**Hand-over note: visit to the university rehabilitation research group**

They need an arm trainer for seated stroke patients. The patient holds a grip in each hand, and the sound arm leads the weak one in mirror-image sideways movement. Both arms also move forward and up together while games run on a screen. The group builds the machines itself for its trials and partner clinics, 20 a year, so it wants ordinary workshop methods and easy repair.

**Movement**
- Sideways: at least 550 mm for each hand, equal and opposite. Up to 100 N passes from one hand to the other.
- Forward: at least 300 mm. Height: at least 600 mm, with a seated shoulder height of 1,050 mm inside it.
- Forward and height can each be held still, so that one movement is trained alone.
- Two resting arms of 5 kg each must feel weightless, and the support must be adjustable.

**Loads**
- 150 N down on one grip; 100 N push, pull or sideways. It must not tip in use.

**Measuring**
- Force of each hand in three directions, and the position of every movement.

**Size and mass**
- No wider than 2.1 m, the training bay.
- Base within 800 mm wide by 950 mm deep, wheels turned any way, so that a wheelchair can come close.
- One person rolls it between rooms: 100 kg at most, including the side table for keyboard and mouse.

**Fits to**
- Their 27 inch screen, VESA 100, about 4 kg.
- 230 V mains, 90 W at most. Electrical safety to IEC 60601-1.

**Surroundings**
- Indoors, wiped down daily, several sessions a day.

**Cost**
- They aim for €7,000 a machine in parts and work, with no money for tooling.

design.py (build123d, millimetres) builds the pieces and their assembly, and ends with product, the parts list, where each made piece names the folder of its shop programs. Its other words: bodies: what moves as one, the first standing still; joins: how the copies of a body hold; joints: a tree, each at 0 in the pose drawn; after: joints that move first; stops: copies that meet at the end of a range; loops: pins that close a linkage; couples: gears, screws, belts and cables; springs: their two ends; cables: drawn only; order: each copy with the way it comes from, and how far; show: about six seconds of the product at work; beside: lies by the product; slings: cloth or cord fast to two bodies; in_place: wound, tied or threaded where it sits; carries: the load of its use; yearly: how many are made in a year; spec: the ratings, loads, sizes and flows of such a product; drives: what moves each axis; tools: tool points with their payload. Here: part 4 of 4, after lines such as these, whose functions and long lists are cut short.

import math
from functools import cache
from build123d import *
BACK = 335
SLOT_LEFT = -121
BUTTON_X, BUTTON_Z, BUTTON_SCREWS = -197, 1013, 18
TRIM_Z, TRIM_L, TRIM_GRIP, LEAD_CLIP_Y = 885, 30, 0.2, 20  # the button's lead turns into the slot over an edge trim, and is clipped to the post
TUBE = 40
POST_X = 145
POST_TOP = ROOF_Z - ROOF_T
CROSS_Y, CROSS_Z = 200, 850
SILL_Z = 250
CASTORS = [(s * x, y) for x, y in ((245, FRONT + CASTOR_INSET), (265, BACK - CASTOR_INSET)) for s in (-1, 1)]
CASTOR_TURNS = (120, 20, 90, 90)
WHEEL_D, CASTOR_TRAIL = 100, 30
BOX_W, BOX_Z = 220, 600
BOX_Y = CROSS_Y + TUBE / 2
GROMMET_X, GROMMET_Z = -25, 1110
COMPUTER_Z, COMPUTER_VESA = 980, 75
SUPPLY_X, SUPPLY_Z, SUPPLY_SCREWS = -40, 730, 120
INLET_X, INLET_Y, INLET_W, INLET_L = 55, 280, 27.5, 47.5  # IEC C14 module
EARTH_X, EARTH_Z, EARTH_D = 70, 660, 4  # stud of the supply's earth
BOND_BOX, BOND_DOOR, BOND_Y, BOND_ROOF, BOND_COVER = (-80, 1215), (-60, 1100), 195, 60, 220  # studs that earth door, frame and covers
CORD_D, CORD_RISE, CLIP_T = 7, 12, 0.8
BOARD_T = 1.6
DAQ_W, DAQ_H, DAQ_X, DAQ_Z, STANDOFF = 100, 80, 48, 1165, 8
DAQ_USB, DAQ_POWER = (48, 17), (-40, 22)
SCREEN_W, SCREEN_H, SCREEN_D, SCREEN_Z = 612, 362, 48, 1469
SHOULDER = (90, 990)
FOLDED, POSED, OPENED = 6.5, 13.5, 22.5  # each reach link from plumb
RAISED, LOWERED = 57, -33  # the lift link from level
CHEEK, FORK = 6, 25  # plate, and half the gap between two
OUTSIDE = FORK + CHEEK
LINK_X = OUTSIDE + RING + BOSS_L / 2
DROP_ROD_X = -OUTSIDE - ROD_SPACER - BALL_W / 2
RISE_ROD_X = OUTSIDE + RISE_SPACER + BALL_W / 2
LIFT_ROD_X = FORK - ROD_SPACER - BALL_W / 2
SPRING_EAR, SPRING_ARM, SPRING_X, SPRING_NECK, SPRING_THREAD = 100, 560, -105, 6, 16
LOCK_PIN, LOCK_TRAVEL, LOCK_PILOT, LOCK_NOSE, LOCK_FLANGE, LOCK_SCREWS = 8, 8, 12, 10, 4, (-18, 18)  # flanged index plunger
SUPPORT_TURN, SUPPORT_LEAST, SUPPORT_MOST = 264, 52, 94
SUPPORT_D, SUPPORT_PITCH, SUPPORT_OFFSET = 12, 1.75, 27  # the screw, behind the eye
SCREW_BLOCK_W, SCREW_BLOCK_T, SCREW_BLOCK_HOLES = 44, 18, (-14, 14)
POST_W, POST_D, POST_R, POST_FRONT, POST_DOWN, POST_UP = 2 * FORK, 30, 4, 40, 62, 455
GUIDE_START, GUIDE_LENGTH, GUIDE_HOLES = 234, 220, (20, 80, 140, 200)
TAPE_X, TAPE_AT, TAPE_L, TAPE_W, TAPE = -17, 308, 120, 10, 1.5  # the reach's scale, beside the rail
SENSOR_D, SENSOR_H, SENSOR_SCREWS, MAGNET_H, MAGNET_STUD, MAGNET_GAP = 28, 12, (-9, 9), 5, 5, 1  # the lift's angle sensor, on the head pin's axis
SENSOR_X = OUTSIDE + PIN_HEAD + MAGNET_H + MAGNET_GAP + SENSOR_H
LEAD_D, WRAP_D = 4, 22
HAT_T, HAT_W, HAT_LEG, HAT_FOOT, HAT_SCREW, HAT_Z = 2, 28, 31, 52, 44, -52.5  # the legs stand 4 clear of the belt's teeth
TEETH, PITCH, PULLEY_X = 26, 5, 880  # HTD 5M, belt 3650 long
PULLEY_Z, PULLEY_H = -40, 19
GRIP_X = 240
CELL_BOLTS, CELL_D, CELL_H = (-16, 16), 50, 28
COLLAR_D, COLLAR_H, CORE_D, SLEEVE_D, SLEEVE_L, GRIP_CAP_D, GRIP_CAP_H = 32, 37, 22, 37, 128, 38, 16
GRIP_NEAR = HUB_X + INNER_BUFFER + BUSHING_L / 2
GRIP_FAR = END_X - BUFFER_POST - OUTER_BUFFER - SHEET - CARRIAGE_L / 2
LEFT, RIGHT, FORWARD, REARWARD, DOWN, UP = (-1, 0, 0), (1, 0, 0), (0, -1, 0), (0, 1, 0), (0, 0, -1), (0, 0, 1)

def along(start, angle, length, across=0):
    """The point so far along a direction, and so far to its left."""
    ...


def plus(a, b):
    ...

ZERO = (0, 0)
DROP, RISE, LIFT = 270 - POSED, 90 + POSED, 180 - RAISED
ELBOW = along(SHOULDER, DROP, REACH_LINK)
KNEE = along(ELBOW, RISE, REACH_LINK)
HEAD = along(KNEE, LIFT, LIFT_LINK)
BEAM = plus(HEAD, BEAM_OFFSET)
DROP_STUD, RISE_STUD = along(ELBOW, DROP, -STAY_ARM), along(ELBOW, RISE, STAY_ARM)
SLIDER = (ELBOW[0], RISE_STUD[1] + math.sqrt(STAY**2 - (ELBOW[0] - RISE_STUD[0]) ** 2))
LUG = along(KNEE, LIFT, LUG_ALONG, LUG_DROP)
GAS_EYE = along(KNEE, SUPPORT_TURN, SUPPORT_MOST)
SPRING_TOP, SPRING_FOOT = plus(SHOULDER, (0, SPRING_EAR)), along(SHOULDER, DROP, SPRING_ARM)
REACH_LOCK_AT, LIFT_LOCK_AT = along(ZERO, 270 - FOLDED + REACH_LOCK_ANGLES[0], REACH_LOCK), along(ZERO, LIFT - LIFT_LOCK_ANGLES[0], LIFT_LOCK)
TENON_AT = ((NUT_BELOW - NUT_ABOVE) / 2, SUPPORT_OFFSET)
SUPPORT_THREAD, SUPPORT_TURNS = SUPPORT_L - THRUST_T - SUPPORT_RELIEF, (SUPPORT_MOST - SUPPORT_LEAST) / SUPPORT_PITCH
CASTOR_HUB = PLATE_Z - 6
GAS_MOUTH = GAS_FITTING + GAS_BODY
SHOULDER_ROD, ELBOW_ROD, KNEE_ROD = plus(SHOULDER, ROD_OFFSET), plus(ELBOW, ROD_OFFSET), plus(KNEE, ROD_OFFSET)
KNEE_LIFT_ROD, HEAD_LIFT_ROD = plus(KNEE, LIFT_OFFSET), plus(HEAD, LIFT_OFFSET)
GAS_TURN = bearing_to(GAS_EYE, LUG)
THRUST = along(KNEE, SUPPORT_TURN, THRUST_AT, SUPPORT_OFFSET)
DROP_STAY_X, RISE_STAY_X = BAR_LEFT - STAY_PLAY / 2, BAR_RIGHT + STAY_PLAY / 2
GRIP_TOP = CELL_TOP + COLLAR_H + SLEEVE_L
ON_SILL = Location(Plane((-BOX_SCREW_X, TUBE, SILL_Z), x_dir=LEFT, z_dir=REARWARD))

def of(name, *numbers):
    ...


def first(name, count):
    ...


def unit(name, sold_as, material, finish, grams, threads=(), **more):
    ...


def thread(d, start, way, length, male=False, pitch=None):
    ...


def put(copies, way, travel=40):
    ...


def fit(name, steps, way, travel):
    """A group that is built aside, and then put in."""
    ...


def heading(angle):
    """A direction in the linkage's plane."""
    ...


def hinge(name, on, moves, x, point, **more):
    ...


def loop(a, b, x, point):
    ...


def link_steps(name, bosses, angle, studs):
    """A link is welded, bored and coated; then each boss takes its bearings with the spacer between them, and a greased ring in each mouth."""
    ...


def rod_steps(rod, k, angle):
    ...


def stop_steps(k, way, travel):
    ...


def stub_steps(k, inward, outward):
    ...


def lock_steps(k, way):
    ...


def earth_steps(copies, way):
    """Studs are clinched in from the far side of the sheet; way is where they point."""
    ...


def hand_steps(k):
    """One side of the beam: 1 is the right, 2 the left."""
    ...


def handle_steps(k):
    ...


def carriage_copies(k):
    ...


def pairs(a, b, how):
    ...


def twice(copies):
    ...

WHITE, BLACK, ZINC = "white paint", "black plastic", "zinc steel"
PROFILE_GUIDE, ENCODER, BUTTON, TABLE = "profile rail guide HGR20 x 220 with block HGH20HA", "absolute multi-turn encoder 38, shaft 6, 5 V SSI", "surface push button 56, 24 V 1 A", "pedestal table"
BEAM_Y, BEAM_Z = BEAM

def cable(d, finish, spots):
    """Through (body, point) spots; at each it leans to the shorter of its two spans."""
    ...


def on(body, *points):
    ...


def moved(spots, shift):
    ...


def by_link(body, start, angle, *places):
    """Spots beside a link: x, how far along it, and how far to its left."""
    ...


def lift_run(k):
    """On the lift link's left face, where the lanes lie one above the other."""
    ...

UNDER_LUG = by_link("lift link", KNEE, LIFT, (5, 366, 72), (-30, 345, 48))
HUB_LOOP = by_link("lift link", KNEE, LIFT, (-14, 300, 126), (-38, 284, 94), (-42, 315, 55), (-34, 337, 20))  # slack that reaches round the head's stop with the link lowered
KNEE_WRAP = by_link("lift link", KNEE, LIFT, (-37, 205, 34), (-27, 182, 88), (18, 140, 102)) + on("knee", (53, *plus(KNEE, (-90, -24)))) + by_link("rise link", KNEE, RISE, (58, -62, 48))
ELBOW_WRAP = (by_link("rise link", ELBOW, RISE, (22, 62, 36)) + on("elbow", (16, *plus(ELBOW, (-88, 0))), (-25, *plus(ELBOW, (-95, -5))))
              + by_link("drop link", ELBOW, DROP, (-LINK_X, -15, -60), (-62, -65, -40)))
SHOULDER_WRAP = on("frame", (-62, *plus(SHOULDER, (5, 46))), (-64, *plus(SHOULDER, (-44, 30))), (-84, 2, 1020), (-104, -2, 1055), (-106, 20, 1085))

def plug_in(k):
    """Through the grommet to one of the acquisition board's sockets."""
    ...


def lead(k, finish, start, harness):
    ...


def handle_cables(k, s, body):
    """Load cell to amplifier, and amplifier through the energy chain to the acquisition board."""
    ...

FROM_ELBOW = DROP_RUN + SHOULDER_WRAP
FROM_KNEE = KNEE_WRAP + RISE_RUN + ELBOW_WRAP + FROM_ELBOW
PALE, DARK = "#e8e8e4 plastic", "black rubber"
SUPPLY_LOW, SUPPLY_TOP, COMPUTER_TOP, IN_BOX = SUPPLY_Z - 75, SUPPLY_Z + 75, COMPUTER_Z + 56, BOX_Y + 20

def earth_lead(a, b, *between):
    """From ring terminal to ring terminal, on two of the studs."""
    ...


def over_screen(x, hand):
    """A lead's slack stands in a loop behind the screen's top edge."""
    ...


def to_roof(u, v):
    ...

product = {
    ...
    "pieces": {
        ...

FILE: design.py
        **unit("Ball bushing", "linear ball bushing LM20LUU", "steel", "steel", 180),
        **unit("Load cell", "three-axis load cell 200 N with overload stop, 5 V", "aluminium", "aluminium", 130, [thread(5, (x, 0, 0), UP, 10) for x in CELL_BOLTS] + [thread(8, (0, 0, CELL_H), DOWN, 14)]),
        **unit("Grip sleeve", "rubber handle grip 22 x 37 x 128", "rubber", "black rubber", 75),
        **unit("Table stand", TABLE, "steel", WHITE, 2900), **unit("Table top", TABLE, "plywood", "beech", 950),
        **unit("Keyboard", "wireless keyboard", "ABS", "#2b3442 plastic", 560), **unit("Mouse", "wireless mouse", "ABS", BLACK, 90),
    },
    "bodies": {
        "frame": of("Base plate"),
        "drop link": of("Drop tube") + of("Link boss", 1, 2) + of("Short stud") + of("Long stud") + of("Reach sector") + first("Link bearing outer", 4) + of("Spring post", 2) + of("Stay screw", 2) + of("Cable tie", 1, 2),
        "drop rod": of("Reach rod") + of("Rod end", 1, 2) + of("Rod nut", 1, 2),
        "elbow": of("Elbow post") + of("Elbow cheek", 1, 2) + of("Elbow pin") + of("Pin nut", 2) + of("Elbow spacer") + of("Link bearing inner", 3, 4, 5, 6) + of("Bearing spacer", 2, 3) + of("Pivot ring", 3, 4, 5, 6)
        + of("Elbow bolt") + of("Bolt nut", 2) + of("Long spacer") + of("Short spacer", 2, 5) + of("Wide spacer") + of("Rod end ball", 2, 3) + of("Profile rail") + first("Rail screw", len(GUIDE_HOLES)) + of("Nut bar") + of("Reach tape")
        + of("Tube plug", 1, 2),
        "slider": of("Slider block") + of("Crossbar") + first("Crossbar screw", 4) + of("Stay screw", 1, 3) + of("Read head") + of("Read head screw", 1, 2),
        "drop stay": of("Stay") + of("Stay bush", 1, 2),
        "rise stay": of("Stay", 2) + of("Stay bush", 3, 4),
        "rise link": of("Rise tube") + of("Link boss", 3, 4) + of("Long stud", 2) + of("Link bearing outer", 5, 6, 7, 8) + of("Stay screw", 4) + of("Cable tie", 3, 4),
        "rise rod": of("Reach rod", 2) + of("Rod end", 3, 4) + of("Rod nut", 3, 4),
        "knee": of("Knee cheek", 1, 2) + of("Knee pin") + of("Pin nut", 3) + of("Link bearing inner", 7, 8, 9, 10) + of("Bearing spacer", 4, 5) + of("Pivot ring", 7, 8, 9, 10) + of("Knee bolt") + of("Fork bolt", 2)
        + of("Bolt nut", 3, 4) + of("Long spacer", 2) + of("Middle spacer", 2) + of("Wide spacer", 2) + of("Short spacer", 3) + of("Rod end ball", 4, 5) + first("Stop stub", 2) + first("Stub sleeve", 2) + first("Stub screw", 2)
        + of("Screw block") + first("Block screw", 4) + of("Plunger body", 2) + of("Plunger screw", 3, 4),
        "support screw": of("Support screw") + of("Support knob") + of("Knob pin"),
        "support slider": of("Support slider") + of("Eye pin") + of("Gas spring ball"),
        "lift link": of("Lift tube") + of("Link boss", 5, 6) + first("Gas lug", 2) + of("Lift sector") + of("Link bearing outer", 9, 10, 11, 12) + of("Lug bolt") + of("Bolt nut", 6) + of("Gas spring ball", 2) + of("Cable tie", 5, 6)
        + of("Sensor arm") + of("Angle sensor") + first("Sensor screw", 2) + first("Sensor arm screw", 2) + first("Link rivet nut", 2),
        "lift rod": of("Lift rod") + of("Rod end", 5, 6) + of("Rod nut", 5, 6),
        "gas tube": of("Gas spring tube"),
        "gas rod": of("Gas spring rod"),
        "beam": of("Hub block") + of("Head cheek", 1, 2) + first("Hub screw", 4) + first("Hub dowel", 2) + of("Fork pin", 2) + of("Pin nut", 4) + of("Link bearing inner", 11, 12) + of("Bearing spacer", 6) + of("Pivot ring", 11, 12)
        + of("Fork bolt", 3) + of("Bolt nut", 5) + of("Short spacer", 4) + of("Middle spacer", 3) + of("Rod end ball", 6) + of("Sensor magnet") + of("Stop spacer", 3) + of("Stop sleeve", 3) + of("Stop bolt", 2) + of("Stop nut", 2)
        + [copy for name, count in {"Guide shaft": 2, "Hub set screw": 4, "Inner buffer": 4, "Outer buffer": 2, "Buffer post": 2, "End block": 2, "End set screw": 4, "Pulley axle": 2, "Axle washer": 2, "Axle screw": 2,
                                    "Tension screw": 2, "Pulley bearing inner": 4, "Pulley spacer": 2, "Axle clip": 2, "Encoder bracket": 1, "Encoder bracket screw": 2, "Encoder": 1, "Encoder screw": 3,
                                    "Mirror belt": 1, "Chain anchor": 2, "Anchor screw": 4, "Energy chain": 2, "Fixed chain screw": 4, "Chain nut": 4, "Hub cover": 1, "Hub cover screw": 4, "End cap": 2,
                                    "End cap insert": 8, "End cap screw": 8}.items() for copy in first(name, count)],
        "right carriage": carriage_copies(1),
        "left carriage": carriage_copies(2),
        "right pulley": of("End pulley") + of("Pulley bearing outer", 1, 2),
        "left pulley": of("End pulley", 2) + of("Pulley bearing outer", 3, 4),
        "encoder pulley": of("Encoder pulley") + of("Encoder shaft") + of("Pulley set screw"),
        "reach lock": of("Plunger knob"),
        "lift lock": of("Plunger knob", 2),
        **{f"castor {k}": of("Castor body", k) for k in range(1, 5)},
        **{f"wheel {k}": of("Castor wheels", k) for k in range(1, 5)},
    },
    "joins": [
        # MIG fillet welds on the frame, the links and the elbow; TIG corner welds on the covers
        *pairs(first("Base rail", 2), twice(of("Base plate")), "weld"), *pairs(first("Rail cap", 2), first("Base rail", 2), "weld"), *pairs(first("Post", 4), first("Base rail", 2) * 2, "weld"),
        *pairs(first("Side tie", 2) * 2, first("Post", 4), "weld"), *pairs(twice(of("Cross tube")), first("Side tie", 2), "weld"), *pairs(twice(of("Cross tube", 2)), first("Post", 2), "weld"),
        *pairs(of("Spring cheek") + of("Lock cheek"), twice(of("Cross tube")), "weld"), *pairs(of("Roof plate") * 4, first("Post", 4), "weld"),
        *pairs(first("Link boss", 6), twice(of("Drop tube") + of("Rise tube") + of("Lift tube")), "weld"), *pairs(of("Short stud") + first("Long stud", 2), twice(of("Drop tube")) + of("Rise tube"), "weld"),
        ["Reach sector-1", "Drop tube-1", "weld"], *pairs(twice(of("Lift sector")), of("Lift tube") + of("Link boss", 5), "weld"), *pairs(first("Gas lug", 2), twice(of("Lift tube")), "weld"),
        *pairs(first("Elbow cheek", 2), twice(of("Elbow post")), "weld"), ["Left face-1", "Left side-1", "weld"], ["Right face-1", "Right side-1", "weld"],
        *pairs(first("Link bearing outer", 12), twice(first("Link boss", 6)), "press"), *pairs(first("Pulley bearing outer", 4), twice(first("End pulley", 2)), "press"),
        *pairs(first("Stay bush", 4), twice(first("Stay", 2)), "press"), *pairs(first("Hub dowel", 2), twice(of("Hub block")), "press"),
        *pairs(twice(of("Knob pin")), of("Support screw") + of("Support knob"), "press"),
        *pairs(first("Stop sleeve", 3), first("Stop spacer", 3), "press"), *pairs(first("Stub sleeve", 2), first("Stop stub", 2), "press"), *pairs(first("Tube plug", 2), twice(of("Elbow post")), "press"),
        # Standoffs and studs are self-clinching: the sheet flows into their grooves
        *pairs(first("Standoff", 4) + first("Earth stud", 6), of("Control box") * 6 + of("Roof plate") + of("Rear door") + of("Left face") + of("Right face"), "press"),
        # The knurled inserts are melted in
        *pairs(first("Dish insert", 4), twice(first("Housing dish", 2)), "press"), *pairs(first("Dome insert", 6), of("Housing dome", 1, 1, 1, 2, 2, 2), "press"),
        *pairs(first("End cap insert", 8), twice(twice(first("End cap", 2))), "press"),
        *pairs(first("Cover rivet nut", 12), of("Base rail", 2) * 3 + of("Rail cap", 2) + of("Post", 3) * 4 + of("Post", 4) * 4, "crimp"),
        *pairs(first("Frame rivet nut", 9), twice(of("Cross tube") + of("Control box")) + of("Roof plate") * 4 + of("Cross tube", 2), "crimp"), *pairs(first("Link rivet nut", 2), twice(of("Lift tube")), "crimp"),
        *pairs(first("Inner buffer", 4), of("Guide shaft", 1, 2, 2, 1), "press"), *pairs(first("Grip sleeve", 2), first("Grip core", 2), "press"),
        *pairs(first("Chain end", 2), first("Energy chain", 2), "snap"), *pairs(first("Axle clip", 2), first("Pulley axle", 2), "snap"), ["Mains inlet-1", "Control box-1", "snap"], ["Camera-1", "Screen-1", "clamp"],
        *pairs(first("Cable tie", 6), twice(of("Drop tube") + of("Rise tube") + of("Lift tube")), "tie"),

        ["Reach tape-1", "Elbow post-1", "glue"], ["Lead clip-1", "Post-1", "glue"], ["Edge trim-1", "Left face-1", "clamp"], ["Keyboard-1", "Table top-1", "rests"], ["Mouse-1", "Table top-1", "rests"],
    ],
    "joints": [
        hinge("reach", "frame", "drop link", -LINK_X, SHOULDER, range=[FOLDED - POSED, OPENED - POSED], holds_by="hand"),  # balanced by its spring, it stays by the friction of the rod ends
        hinge("elbow in", "drop link", "elbow", -LINK_X, ELBOW),
        hinge("elbow out", "elbow", "rise link", LINK_X, ELBOW),
        hinge("knee", "rise link", "knee", LINK_X, KNEE),
        hinge("lift", "knee", "lift link", 0, KNEE, range=[LOWERED - RAISED, 0], holds_by=["Gas spring tube-1", "Gas spring rod-1"]),
        hinge("head", "lift link", "beam", 0, HEAD),
        {"name": "right grip", "type": "slide", "on": "beam", "moves": "right carriage", "at": [GRIP_X, *BEAM], "axis": RIGHT, "range": [GRIP_NEAR - GRIP_X, GRIP_FAR - GRIP_X]},
        {"name": "left grip", "type": "slide", "on": "beam", "moves": "left carriage", "at": [-GRIP_X, *BEAM], "axis": LEFT},
        hinge("drop rod", "frame", "drop rod", DROP_ROD_X, SHOULDER_ROD),
        hinge("rise rod", "elbow", "rise rod", RISE_ROD_X, ELBOW_ROD),
        hinge("lift rod", "knee", "lift rod", LIFT_ROD_X, KNEE_LIFT_ROD),
        {"name": "slider", "type": "slide", "on": "elbow", "moves": "slider", "at": [0, SLIDER[0] + POST_FRONT - 8, SLIDER[1]], "axis": UP},
        hinge("drop stay", "slider", "drop stay", DROP_STAY_X, SLIDER),
        hinge("rise stay", "slider", "rise stay", RISE_STAY_X, SLIDER),
        {"name": "support screw", "type": "hinge", "on": "knee", "moves": "support screw", "at": [0, *along(THRUST, SUPPORT_TURN, SCREW_BLOCK_T / 2)], "axis": heading(SUPPORT_TURN),
         "range": [0, 360 * SUPPORT_TURNS], "after": {"lift": -RAISED}},  # turned with the link level; the thread locks itself, and a turn is 4 N of support
        {"name": "support slider", "type": "slide", "on": "knee", "moves": "support slider", "at": [0, *along(GAS_EYE, SUPPORT_TURN, *TENON_AT)], "axis": heading(SUPPORT_TURN + 180)},
        hinge("gas eye", "support slider", "gas rod", 0, GAS_EYE),
        {"name": "gas stroke", "type": "slide", "on": "gas rod", "moves": "gas tube", "at": [0, *along(LUG, GAS_TURN, 10 - GAS_MOUTH)], "axis": heading(GAS_TURN)},
        *[{"name": name, "type": "hinge", "on": "beam", "moves": name, "at": [x, BEAM_Y, BEAM_Z + PULLEY_Z + PULLEY_H / 2], "axis": UP} for name, x in (("right pulley", PULLEY_X), ("left pulley", -PULLEY_X), ("encoder pulley", 0))],
        {"name": "reach lock", "type": "slide", "on": "frame", "moves": "reach lock", "at": [-FORK, *plus(SHOULDER, REACH_LOCK_AT)], "axis": LEFT, "range": [0, LOCK_TRAVEL]},
        {"name": "lift lock", "type": "slide", "on": "knee", "moves": "lift lock", "at": [-OUTSIDE, *plus(KNEE, LIFT_LOCK_AT)], "axis": RIGHT, "range": [0, LOCK_TRAVEL]},
        # Each castor's pedal locks its swivel and its wheels; the brake is inside the unit
        *[{"name": f"swivel {k}", "type": "hinge", "on": "frame", "moves": f"castor {k}", "at": [x, y, CASTOR_HUB - 15], "axis": UP} for k, (x, y) in enumerate(CASTORS, 1)],
        *[{"name": f"wheel {k}", "type": "hinge", "on": f"castor {k}", "moves": f"wheel {k}", "at": [*along(at, turn, CASTOR_TRAIL), WHEEL_D / 2], "axis": [*along(ZERO, turn + 90, 1), 0]}
          for k, (at, turn) in enumerate(zip(CASTORS, CASTOR_TURNS), 1)],
    ],
    "loops": [
        loop("drop rod", "elbow", DROP_ROD_X, ELBOW_ROD), loop("rise rod", "knee", RISE_ROD_X, KNEE_ROD), loop("lift rod", "beam", LIFT_ROD_X, HEAD_LIFT_ROD),
        loop("drop stay", "drop link", DROP_STAY_X, DROP_STUD), loop("rise stay", "rise link", RISE_STAY_X, RISE_STUD), loop("gas tube", "lift link", 0, LUG),
    ],
    "stops": [
        {"joint": "reach", "at": FOLDED - POSED, "between": ["Drop tube-1", "Stop sleeve-2"]}, {"joint": "reach", "at": OPENED - POSED, "between": ["Drop tube-1", "Stop sleeve-1"]},
        {"joint": "lift", "at": 0, "between": ["Lift tube-1", "Stop sleeve-3"]}, {"joint": "lift", "at": LOWERED - RAISED, "between": ["Lift tube-1", "Stub sleeve-1"]},
        *[{"joint": "support screw", "at": 360 * turns, "between": ["Support slider-1", "Knee cheek-1"]} for turns in (0, SUPPORT_TURNS)],
        {"joint": "right grip", "at": GRIP_NEAR - GRIP_X, "between": ["Ball bushing-1", "Inner buffer-1"]}, {"joint": "right grip", "at": GRIP_FAR - GRIP_X, "between": ["Bushing keeper-1", "Outer buffer-1"]},
    ],
    "couples": [
        {"follows": "right pulley", "drive": "right grip", "ratio": 360 / (TEETH * PITCH), "between": ["End pulley-1", "Belt clamp-1"], "belt": "Mirror belt-1"},
        {"follows": "left pulley", "drive": "right pulley", "between": ["End pulley-2", "End pulley-1"], "belt": "Mirror belt-1"},
        {"follows": "encoder pulley", "drive": "right pulley", "between": ["Encoder pulley-1", "End pulley-1"], "belt": "Mirror belt-1"},
        {"follows": "left grip", "drive": "left pulley", "ratio": TEETH * PITCH / 360, "between": ["Belt clamp-2", "End pulley-2"], "belt": "Mirror belt-1"},
        {"follows": "support slider", "drive": "support screw", "ratio": SUPPORT_PITCH / 360, "between": ["Support slider-1", "Support screw-1"]},
    ],
    "springs": [{"copy": "Reach spring-1", "from": ["frame", [SPRING_X, *SPRING_TOP]], "to": ["drop link", [SPRING_X, *SPRING_FOOT]]}],
    "slings": [["Energy chain-1", "beam", "right carriage"], ["Energy chain-2", "beam", "left carriage"]],  # they roll along, and never come taut
    "carries": [{"on": first("Grip sleeve", 2), "newtons": 100}],
    "beside": of("Table stand") + of("Table top") + of("Keyboard") + of("Mouse"),
    "drives": [],  # no axis has a motor: the sound arm leads, and the linkage takes the weak arm along
    "tools": [{"on": f"Grip sleeve-{k}", "at": [s * GRIP_X, BEAM_Y, BEAM_Z + GRIP_TOP - SLEEVE_L / 2], "payload_kg": 5} for k, s in ((1, 1), (2, -1))],  # a resting arm on each
    # Supply rails, and what hangs on them:
    #   230 V, 2 A    inlet with switch and fuse in the live core -> power supply; earth -> stud on the box -> power supply
    #                 a second stud on the box earths door and frame, and the frame's stud both covers; the paint is masked under each
    #   19 V, 6.3 A   power supply -> computer (2.4 A), screen (1.6 A), acquisition board's J7 (0.13 A, fused)
    #   5 V, 0.5 A    computer's USB -> camera; the acquisition board's USB carries its data
    #   5 V, 1 A      the acquisition board's converter (0.4 A in all) -> its controller, its three RS-422 transceivers, and:
    #     J1, J2  right and left handle, 55 mA each at most: amplifier board and three 350 ohm bridges -> analogue inputs A0 to A5
    #     J3 belt encoder, 60 mA;  J4 lift angle sensor, 50 mA;  J5 reach read head, 50 mA: SSI on six wires each, clock and data as twisted pairs
    #     J6      start and pause button
    "cables": [
        *handle_cables(0, 1, "right carriage"), *handle_cables(1, -1, "left carriage"),
        lead(2, PALE, moved(on("beam", (0, 8, HAT_Z - 34), (0, 8, HAT_Z - 90)), (0, *BEAM)) + by_link("lift link", KNEE, LIFT, (-4, 385, 155)) + HUB_LOOP + lift_run(2), FROM_KNEE),
        lead(3, PALE, by_link("lift link", HEAD, LIFT, (SENSOR_X - 6, -SENSOR_D / 2, 0), (SENSOR_X - 6, -40, 3), (46, -85, 28), (40, -120, 62)) + moved(UNDER_LUG, (0, 0, -6)) + lift_run(3), FROM_KNEE),
        lead(4, DARK, on("slider", (TAPE_X, SLIDER[0] - 8, SLIDER[1] - 22), (-14, SLIDER[0] - 27, SLIDER[1] - 35), (-4, SLIDER[0] - 30, SLIDER[1] - 90)) + on("elbow", (0, *plus(ELBOW, (0, 130))), (0, *plus(ELBOW, (-65, 30)))), ELBOW_WRAP[2:] + FROM_ELBOW),
        *[cable(WRAP_D, DARK, wrap) for wrap in (KNEE_WRAP, ELBOW_WRAP, SHOULDER_WRAP)],  # spiral wraps round the leads
        cable(3, DARK, on("frame", (BUTTON_X, -17, BUTTON_Z - 12), (BUTTON_X + 8, -18, 945), (-160, -14, 905), *[(SLOT_LEFT + u, y, TRIM_Z) for u, y in ((-10, -10), (1.5, -5), (2.6, 1), (0, 7))],
                          *[(TUBE / 2 - POST_X + 2.2, LEAD_CLIP_Y + v, TRIM_Z) for v in (-7, 0, 7)], (-126, 62, 895), (-128, 130, 950), (-112, 165, 1040)) + plug_in(5)[1:]),
        cable(CORD_D, DARK, on("frame", (INLET_X, INLET_Y - 10, BOX_Z + 12), (INLET_X, INLET_Y - 10, BOX_Z - 70), (20, 200, 330), (-35, 85, SILL_Z + 8),
                               *[(ON_SILL * Pos(u, CORD_RISE, CORD_D / 2 + CLIP_T)).position for u in (-14, -7, 0, 7)], (-110, 47, 282), (-117, 28, 338), (-120, -6, 359), (-170, -24, 345), (-240, -50, 275), (-300, -70, 240),
                               (-308, -40, 170), (-300, 0, 40), (-230, -20, 3.5), (120, -170, 3.5), (330, -210, 3.5), (390, -290, 3.5), (330, -330, 3.5), (320, -270, 9), (380, -250, 10.5))),
        cable(CORD_D, "yellow plastic", on("frame", (380, -250, 10.5), (450, -262, 3.5), (900, -390, 3.5))),
        *[cable(2.5, finish, on("frame", (INLET_X + u, INLET_Y, BOX_Z + 28), (INLET_X + u - 5, INLET_Y, BOX_Z + 48), (10, IN_BOX + 25, BOX_Z + 30), (SUPPLY_X - u, IN_BOX, BOX_Z + 32), (SUPPLY_X - u, IN_BOX, SUPPLY_LOW)))
          for u, finish in ((-8, "brown plastic"), (8, "blue plastic"))],
        cable(2.5, "green plastic", on("frame", (INLET_X, INLET_Y - 15, BOX_Z + 28), (INLET_X + 4, INLET_Y - 17, BOX_Z + 48), (EARTH_X, BOX_Y + 8, EARTH_Z))),
        cable(2.5, "green plastic", on("frame", (EARTH_X, BOX_Y + 8, EARTH_Z), (25, IN_BOX - 5, BOX_Z + 35), (SUPPLY_X + 22, IN_BOX, BOX_Z + 35), (SUPPLY_X + 20, IN_BOX, SUPPLY_LOW))),
        earth_lead(1, 3, (-92, IN_BOX + 15, 1170), (-95, IN_BOX + 30, 1020), (-80, BACK - 35, 990), (-62, BACK - 20, 1050)),
        earth_lead(1, 2, (-70, IN_BOX + 25, 1185), (-38, IN_BOX + 35, 1122), *[(GROMMET_X, BOX_Y + v, GROMMET_Z) for v in (20, 0, -20)], (0, BOND_Y - 20, 1160)),
        *[earth_lead(2, k, (s * 110, BOND_Y, POST_TOP - 45), (s * 185, BOND_Y, POST_TOP - 45)) for k, s in ((4, -1), (5, 1))],
        cable(4, DARK, on("frame", (SUPPLY_X + 10, IN_BOX, SUPPLY_TOP), (SUPPLY_X + 12, IN_BOX + 8, CROSS_Z + 15), (SUPPLY_X + 10, IN_BOX, COMPUTER_Z - 56))),
        cable(3.5, DARK, on("frame", (SUPPLY_X + 28, IN_BOX, SUPPLY_TOP), (30, IN_BOX + 12, CROSS_Z + 15), (85, IN_BOX + 15, 960), (92, IN_BOX + 35, 1130),
                            *[(DAQ_X - DAQ_POWER[0], BOX_Y + STANDOFF + BOARD_T + v, DAQ_Z + DAQ_POWER[1]) for v in (25, 1)])),
        cable(4, DARK, on("frame", (SUPPLY_X - 15, IN_BOX, SUPPLY_TOP), (-70, IN_BOX + 25, 880), (-80, IN_BOX + 55, 1100)) + to_roof(-5, 0) + on("frame", (-80, 130, 1340), (-115, 35, 1380), (-115, 0, 1380))),
        cable(6, DARK, on("frame", (-40, IN_BOX + 8, COMPUTER_TOP), (-42, IN_BOX + 14, 1065), (-45, IN_BOX + 35, 1140)) + to_roof(3, 3) + on("frame", (-30, 130, 1380), (-45, 25, 1530))
              + over_screen(-85, 1) + on("frame", (-120, 30, 1480), (-92, 35, 1395), (-90, 0, 1380))),
        cable(3.5, DARK, on("frame", (-20, IN_BOX + 8, COMPUTER_TOP), (-18, IN_BOX + 20, 1065), (0, BACK - 20, 1120)) + to_roof(2, -5) + on("frame", (90, 130, 1400), (190, 20, 1530))
              + over_screen(150, 1) + on("frame", (60, 12, 1560), (8, 12, 1620), (0, -10, 1672), (0, 20 - SCREEN_D, SCREEN_Z + SCREEN_H / 2 + 24))),
        cable(3.5, DARK, on("frame", (-52, IN_BOX - 5, COMPUTER_TOP), (-62, IN_BOX - 3, 1100), (-55, IN_BOX - 3, 1170), (-30, IN_BOX - 3, DAQ_Z + DAQ_USB[1]), (DAQ_X - DAQ_USB[0], IN_BOX - 5, DAQ_Z + DAQ_USB[1]))),
    ],
    "order": [
        {"put": of("Base plate")}, put(first("Base rail", 2), UP), put(first("Rail cap", 2), FORWARD), put(first("Post", 4), UP), put(of("Side tie"), LEFT, 60), put(of("Side tie", 2), RIGHT, 60),
        put(of("Cross tube"), UP, 60), put(of("Cross tube", 2), FORWARD, 60), put(of("Spring cheek") + of("Lock cheek"), FORWARD, 60), put(of("Roof plate"), UP),
        *[step for k in range(1, 5) for step in (put(of("Castor stem", k) + of("Castor body", k) + of("Castor wheels", k), DOWN), put(of("Castor nut", k), UP, 30))],
        put(of("Base weight"), REARWARD, 100), put(first("Weight screw", 2), DOWN, 25), *earth_steps([3], DOWN),
        put(of("Cover rivet nut", 1, 2, 3) + of("Frame rivet nut", 5, 6, 7, 8), UP, 15), put(of("Cover rivet nut", 4), FORWARD, 15),
        put(of("Cover rivet nut", *range(5, 13)) + of("Frame rivet nut", 1, 2, 9), REARWARD, 15), put(of("Cord clip"), REARWARD), put(of("Cord clip screw"), REARWARD, 20),
        *fit("control box", [
            {"put": of("Control box")}, put(first("Standoff", 4), FORWARD, 20), *earth_steps([1, 2], REARWARD), put(of("Frame rivet nut", 3, 4), UP, 15), put(of("Box grommet"), FORWARD, 15), put(of("Mains inlet"), DOWN),
            put(of("Computer") + of("Power supply") + of("Acquisition board"), REARWARD, 150), put(first("Computer screw", 4) + first("Supply screw", 2), FORWARD, 15), put(first("Acquisition screw", 4), REARWARD, 15),
        ], REARWARD, 150),
        put(of("Box screw", 1, 2), REARWARD, 20), put(of("Box screw", 3, 4), UP, 20), put(of("Roof grommet"), DOWN, 15),

        *fit("reach linkage", [
            {"put": of("Elbow post")}, put(of("Elbow cheek"), LEFT), put(of("Elbow cheek", 2), RIGHT), put(of("Reach tape"), FORWARD), put(of("Nut bar"), UP, 225), put(of("Profile rail"), FORWARD),
            put(first("Rail screw", len(GUIDE_HOLES)), FORWARD, 35), put(of("Tube plug"), UP, 15), put(of("Tube plug", 2), DOWN, 15),
            put(of("Slider block"), UP, 125), put(of("Crossbar"), FORWARD), put(first("Crossbar screw", 4), FORWARD), put(of("Read head"), DOWN), put(of("Read head screw", 1, 2), DOWN),
            put(of("Elbow spacer"), FORWARD), *fit("rise link", link_steps("Rise tube", (3, 4), RISE, [put(of("Long stud", 2), LEFT, 60)]), RIGHT, 80),
            put(of("Elbow pin"), RIGHT, 180), *fit("drop link", link_steps("Drop tube", (1, 2), DROP, [put(of("Short stud") + of("Long stud"), LEFT, 60), put(of("Reach sector"), heading(DROP + 90))]), LEFT, 80),
            put(of("Pin nut", 2), LEFT, 20),
            *[step for k, way in ((1, LEFT), (2, FORWARD)) for step in fit(f"stay {k}", [{"put": of("Stay", k)}, put(of("Stay bush", 2 * k - 1, 2 * k), LEFT, 15)], way, 60)],
            put(of("Stay screw", 1, 2, 4), LEFT, 25), put(of("Stay screw", 3), RIGHT, 25),
            put(of("Long spacer"), REARWARD), put(of("Wide spacer"), RIGHT, 10), *fit("rise rod", rod_steps("Reach rod-2", 2, RISE), RIGHT, 60), put(of("Elbow bolt"), RIGHT, 160),
            put(of("Short spacer", 2), LEFT, 65), *fit("drop rod", rod_steps("Reach rod-1", 1, DROP), LEFT, 80), put(of("Short spacer", 5), LEFT, 40), put(of("Bolt nut", 2), LEFT, 35),
        ], FORWARD, 300),
        put(of("Fork pin"), LEFT, 80), put(of("Pin nut"), RIGHT, 20), *lock_steps(1, RIGHT),
        put(of("Short spacer", 1) + of("Middle spacer"), UP, 60), put(of("Fork bolt"), RIGHT, 90), put(of("Bolt nut"), LEFT, 25),
        *stop_steps(1, FORWARD, 60), {"put": of("Open stop bolt"), "path": [[70, 0, 0], [0, 0, 200], [0, -300, 0]]},
        *stop_steps(2, heading(DROP + 180), 120), put(of("Stop bolt"), LEFT, 80), put(of("Stop nut"), RIGHT, 20),

        # The knee is stacked on its pin from the left.
        put(of("Knee pin"), RIGHT, 130),
        *fit("right knee cheek", [
            {"put": of("Knee cheek", 2)}, *stub_steps(2, LEFT, RIGHT),
            *fit("support", [{"put": of("Support screw")}, put(of("Support slider"), heading(SUPPORT_TURN + 180), 65), put(of("Screw block"), heading(SUPPORT_TURN)), put(of("Support knob"), heading(SUPPORT_TURN), 25),
                             put(of("Knob pin"), RIGHT, 30)], LEFT, 40),
            put(of("Block screw", 3, 4), RIGHT, 20),
        ], LEFT, 90),
        *fit("lift link", link_steps("Lift tube", (5, 6), LIFT, [put(first("Gas lug", 2), heading(LIFT + 90)), put(of("Lift sector"), heading(LIFT - 90))]) + [put(first("Link rivet nut", 2), RIGHT, 15)], LEFT, 80),
        put(of("Gas spring tube") + of("Gas spring rod") + first("Gas spring ball", 2), heading(LIFT + 75), 100),  # the link is lifted past its upper stop's place for this
        put(of("Eye pin"), LEFT, 55), put(of("Lug bolt"), RIGHT, 50), put(of("Bolt nut", 6), LEFT, 25),
        *fit("left knee cheek", [{"put": of("Knee cheek")}, *stub_steps(1, RIGHT, LEFT), *lock_steps(2, LEFT)], LEFT, 60),
        put(of("Pin nut", 3), LEFT, 20), put(of("Block screw", 1, 2), LEFT, 20),
        put(of("Long spacer", 2) + of("Wide spacer", 2), UP), put(of("Knee bolt"), RIGHT, 120), put(of("Bolt nut", 3), LEFT, 25),
        *fit("lift rod", rod_steps("Lift rod-1", 3, LIFT), heading(LIFT - 90), 60),
        put(of("Short spacer", 3) + of("Middle spacer", 2), UP), put(of("Fork bolt", 2), RIGHT, 90), put(of("Bolt nut", 4), LEFT, 25),

        *fit("beam", [
            {"put": of("Hub block")}, put(first("Hub dowel", 2), RIGHT, 70), put(of("Head cheek", 2), RIGHT), put(of("Hub screw", 3, 4), RIGHT, 25),
            put(first("Guide shaft", 2), RIGHT, 950), put(first("Hub set screw", 4), DOWN, 15), *hand_steps(1), *hand_steps(2),
            {"put": of("Mirror belt"), "in_place": "wound"},  # endless: it is slipped over the two end pulleys from below, with their axles slid in
            *fit("encoder", [{"put": of("Encoder bracket")}, put(of("Encoder") + of("Encoder shaft"), DOWN), put(first("Encoder screw", 3), UP, 15), put(of("Encoder pulley"), UP, 30), put(of("Pulley set screw"), RIGHT, 18)], DOWN, 40),
            put(first("Encoder bracket screw", 2), DOWN, 15),
            put(of("Clamp plate"), FORWARD), put(of("Clamp screw", 1, 2, 3), FORWARD, 15), put(of("Clamp plate", 2), REARWARD), put(of("Clamp screw", 4, 5, 6), REARWARD, 15),
        ], RIGHT, 100),
        put(of("Fork pin", 2), RIGHT, 80), put(of("Head cheek"), LEFT), put(of("Hub screw", 1, 2), LEFT, 25), put(of("Pin nut", 4), LEFT, 20),
        put(of("Short spacer", 4) + of("Middle spacer", 3), UP), put(of("Fork bolt", 3), RIGHT, 90), put(of("Bolt nut", 5), LEFT, 25),
        *stop_steps(3, FORWARD, 60), put(of("Stop bolt", 2), RIGHT, 80), put(of("Stop nut", 2), LEFT, 20),
        put(first("Chain anchor", 2), REARWARD), put(first("Anchor screw", 4), REARWARD, 15),
        put(first("Chain end", 2), DOWN, 15), put(first("Moving chain screw", 4), DOWN, 20), put(of("Energy chain"), RIGHT, 40), put(of("Energy chain", 2), LEFT, 40),
        put(first("Fixed chain screw", 4), UP, 25), put(first("Chain nut", 4), DOWN, 10),
        put(of("Sensor magnet"), RIGHT, 10), *fit("angle sensor", [{"put": of("Sensor arm")}, put(of("Angle sensor"), LEFT, 15), put(first("Sensor screw", 2), RIGHT, 15)], RIGHT, 40),
        put(first("Sensor arm screw", 2), RIGHT, 15),
        put(first("Spring post", 2), LEFT, 18), put(of("Spring nut"), RIGHT, 15), put(of("Reach spring"), LEFT),  # a puller stretches it onto its posts
        {"put": first("Cable tie", 6), "in_place": "tied"},

        *handle_steps(1), *handle_steps(2),
        put(of("Hub cover"), FORWARD, 110), put(of("Hub cover screw", 1, 2), LEFT, 15), put(of("Hub cover screw", 3, 4), RIGHT, 15),
        *fit("end cap 1", [{"put": of("End cap")}, put(of("End cap insert", 1, 2, 3, 4), DOWN, 10)], RIGHT, 110), *fit("end cap 2", [{"put": of("End cap", 2)}, put(of("End cap insert", 5, 6, 7, 8), DOWN, 10)], LEFT, 110),
        put(first("End cap screw", 8), DOWN, 35),
        *fit("left cover", [{"put": of("Left side")}, put(of("Left face"), UP), *earth_steps([5], DOWN), put(of("Button base") + of("Button head"), FORWARD), put(first("Button screw", 2), REARWARD, 15)], LEFT, 460),
        *fit("right cover", [{"put": of("Right side")}, put(of("Right face"), UP), *earth_steps([6], DOWN)], RIGHT, 180),
        put(first("Deck screw", 3), UP, 15), put(of("Skirt screw"), FORWARD, 15), put(of("Side screw", 1, 2), LEFT, 15), put(of("Side screw", 3, 4), RIGHT, 15), put(first("Rear screw", 2), REARWARD, 15),
        put(of("Edge trim") + of("Lead clip"), RIGHT, 8),
        put(of("Screen bracket"), UP), put(first("Bracket screw", 4), UP, 20), put(of("Screen"), FORWARD), put(first("Screen screw", 4), REARWARD, 15), put(of("Camera"), UP),
        *fit("door", [{"put": of("Rear door")}, *earth_steps([4], FORWARD)], REARWARD, 40), put(first("Door screw", 6), REARWARD, 15),
        put(of("Table stand") + of("Table top"), RIGHT, 300), put(of("Keyboard") + of("Mouse"), UP),
    ],
    "show": [
        {"move": {"lift": -65, "reach": -2}, "seconds": 1.5},
        {"move": {"right grip": 490}, "seconds": 1.2},
        {"move": {"right grip": -80, "reach": 8}, "seconds": 1.3},
        {"move": {"lift": -15, "right grip": 300, "reach": -7}, "seconds": 1.3},
        {"move": {"lift": 0, "right grip": 0, "reach": 0}, "seconds": 1},
    ],
    "spec": {
        "grams": 92000, "volts": 230, "watts": 90, "mates": [["Screen bracket-1", "VESA 100"]],
        "work": [{"drive": "right grip", "by": "arm", "out": "left grip", "travel": GRIP_FAR - GRIP_NEAR, "newtons": 100}],
        "loads": [{"on": f"Grip core-{k}", "newtons": force, "way": way, "at": [s * GRIP_X, BEAM_Y, BEAM_Z + GRIP_TOP - SLEEVE_L / 2]}
                  for k, s, force, way in ((1, 1, 150, DOWN), (1, 1, 100, REARWARD), (1, 1, 100, FORWARD), (2, -1, 100, LEFT))],
    },
}
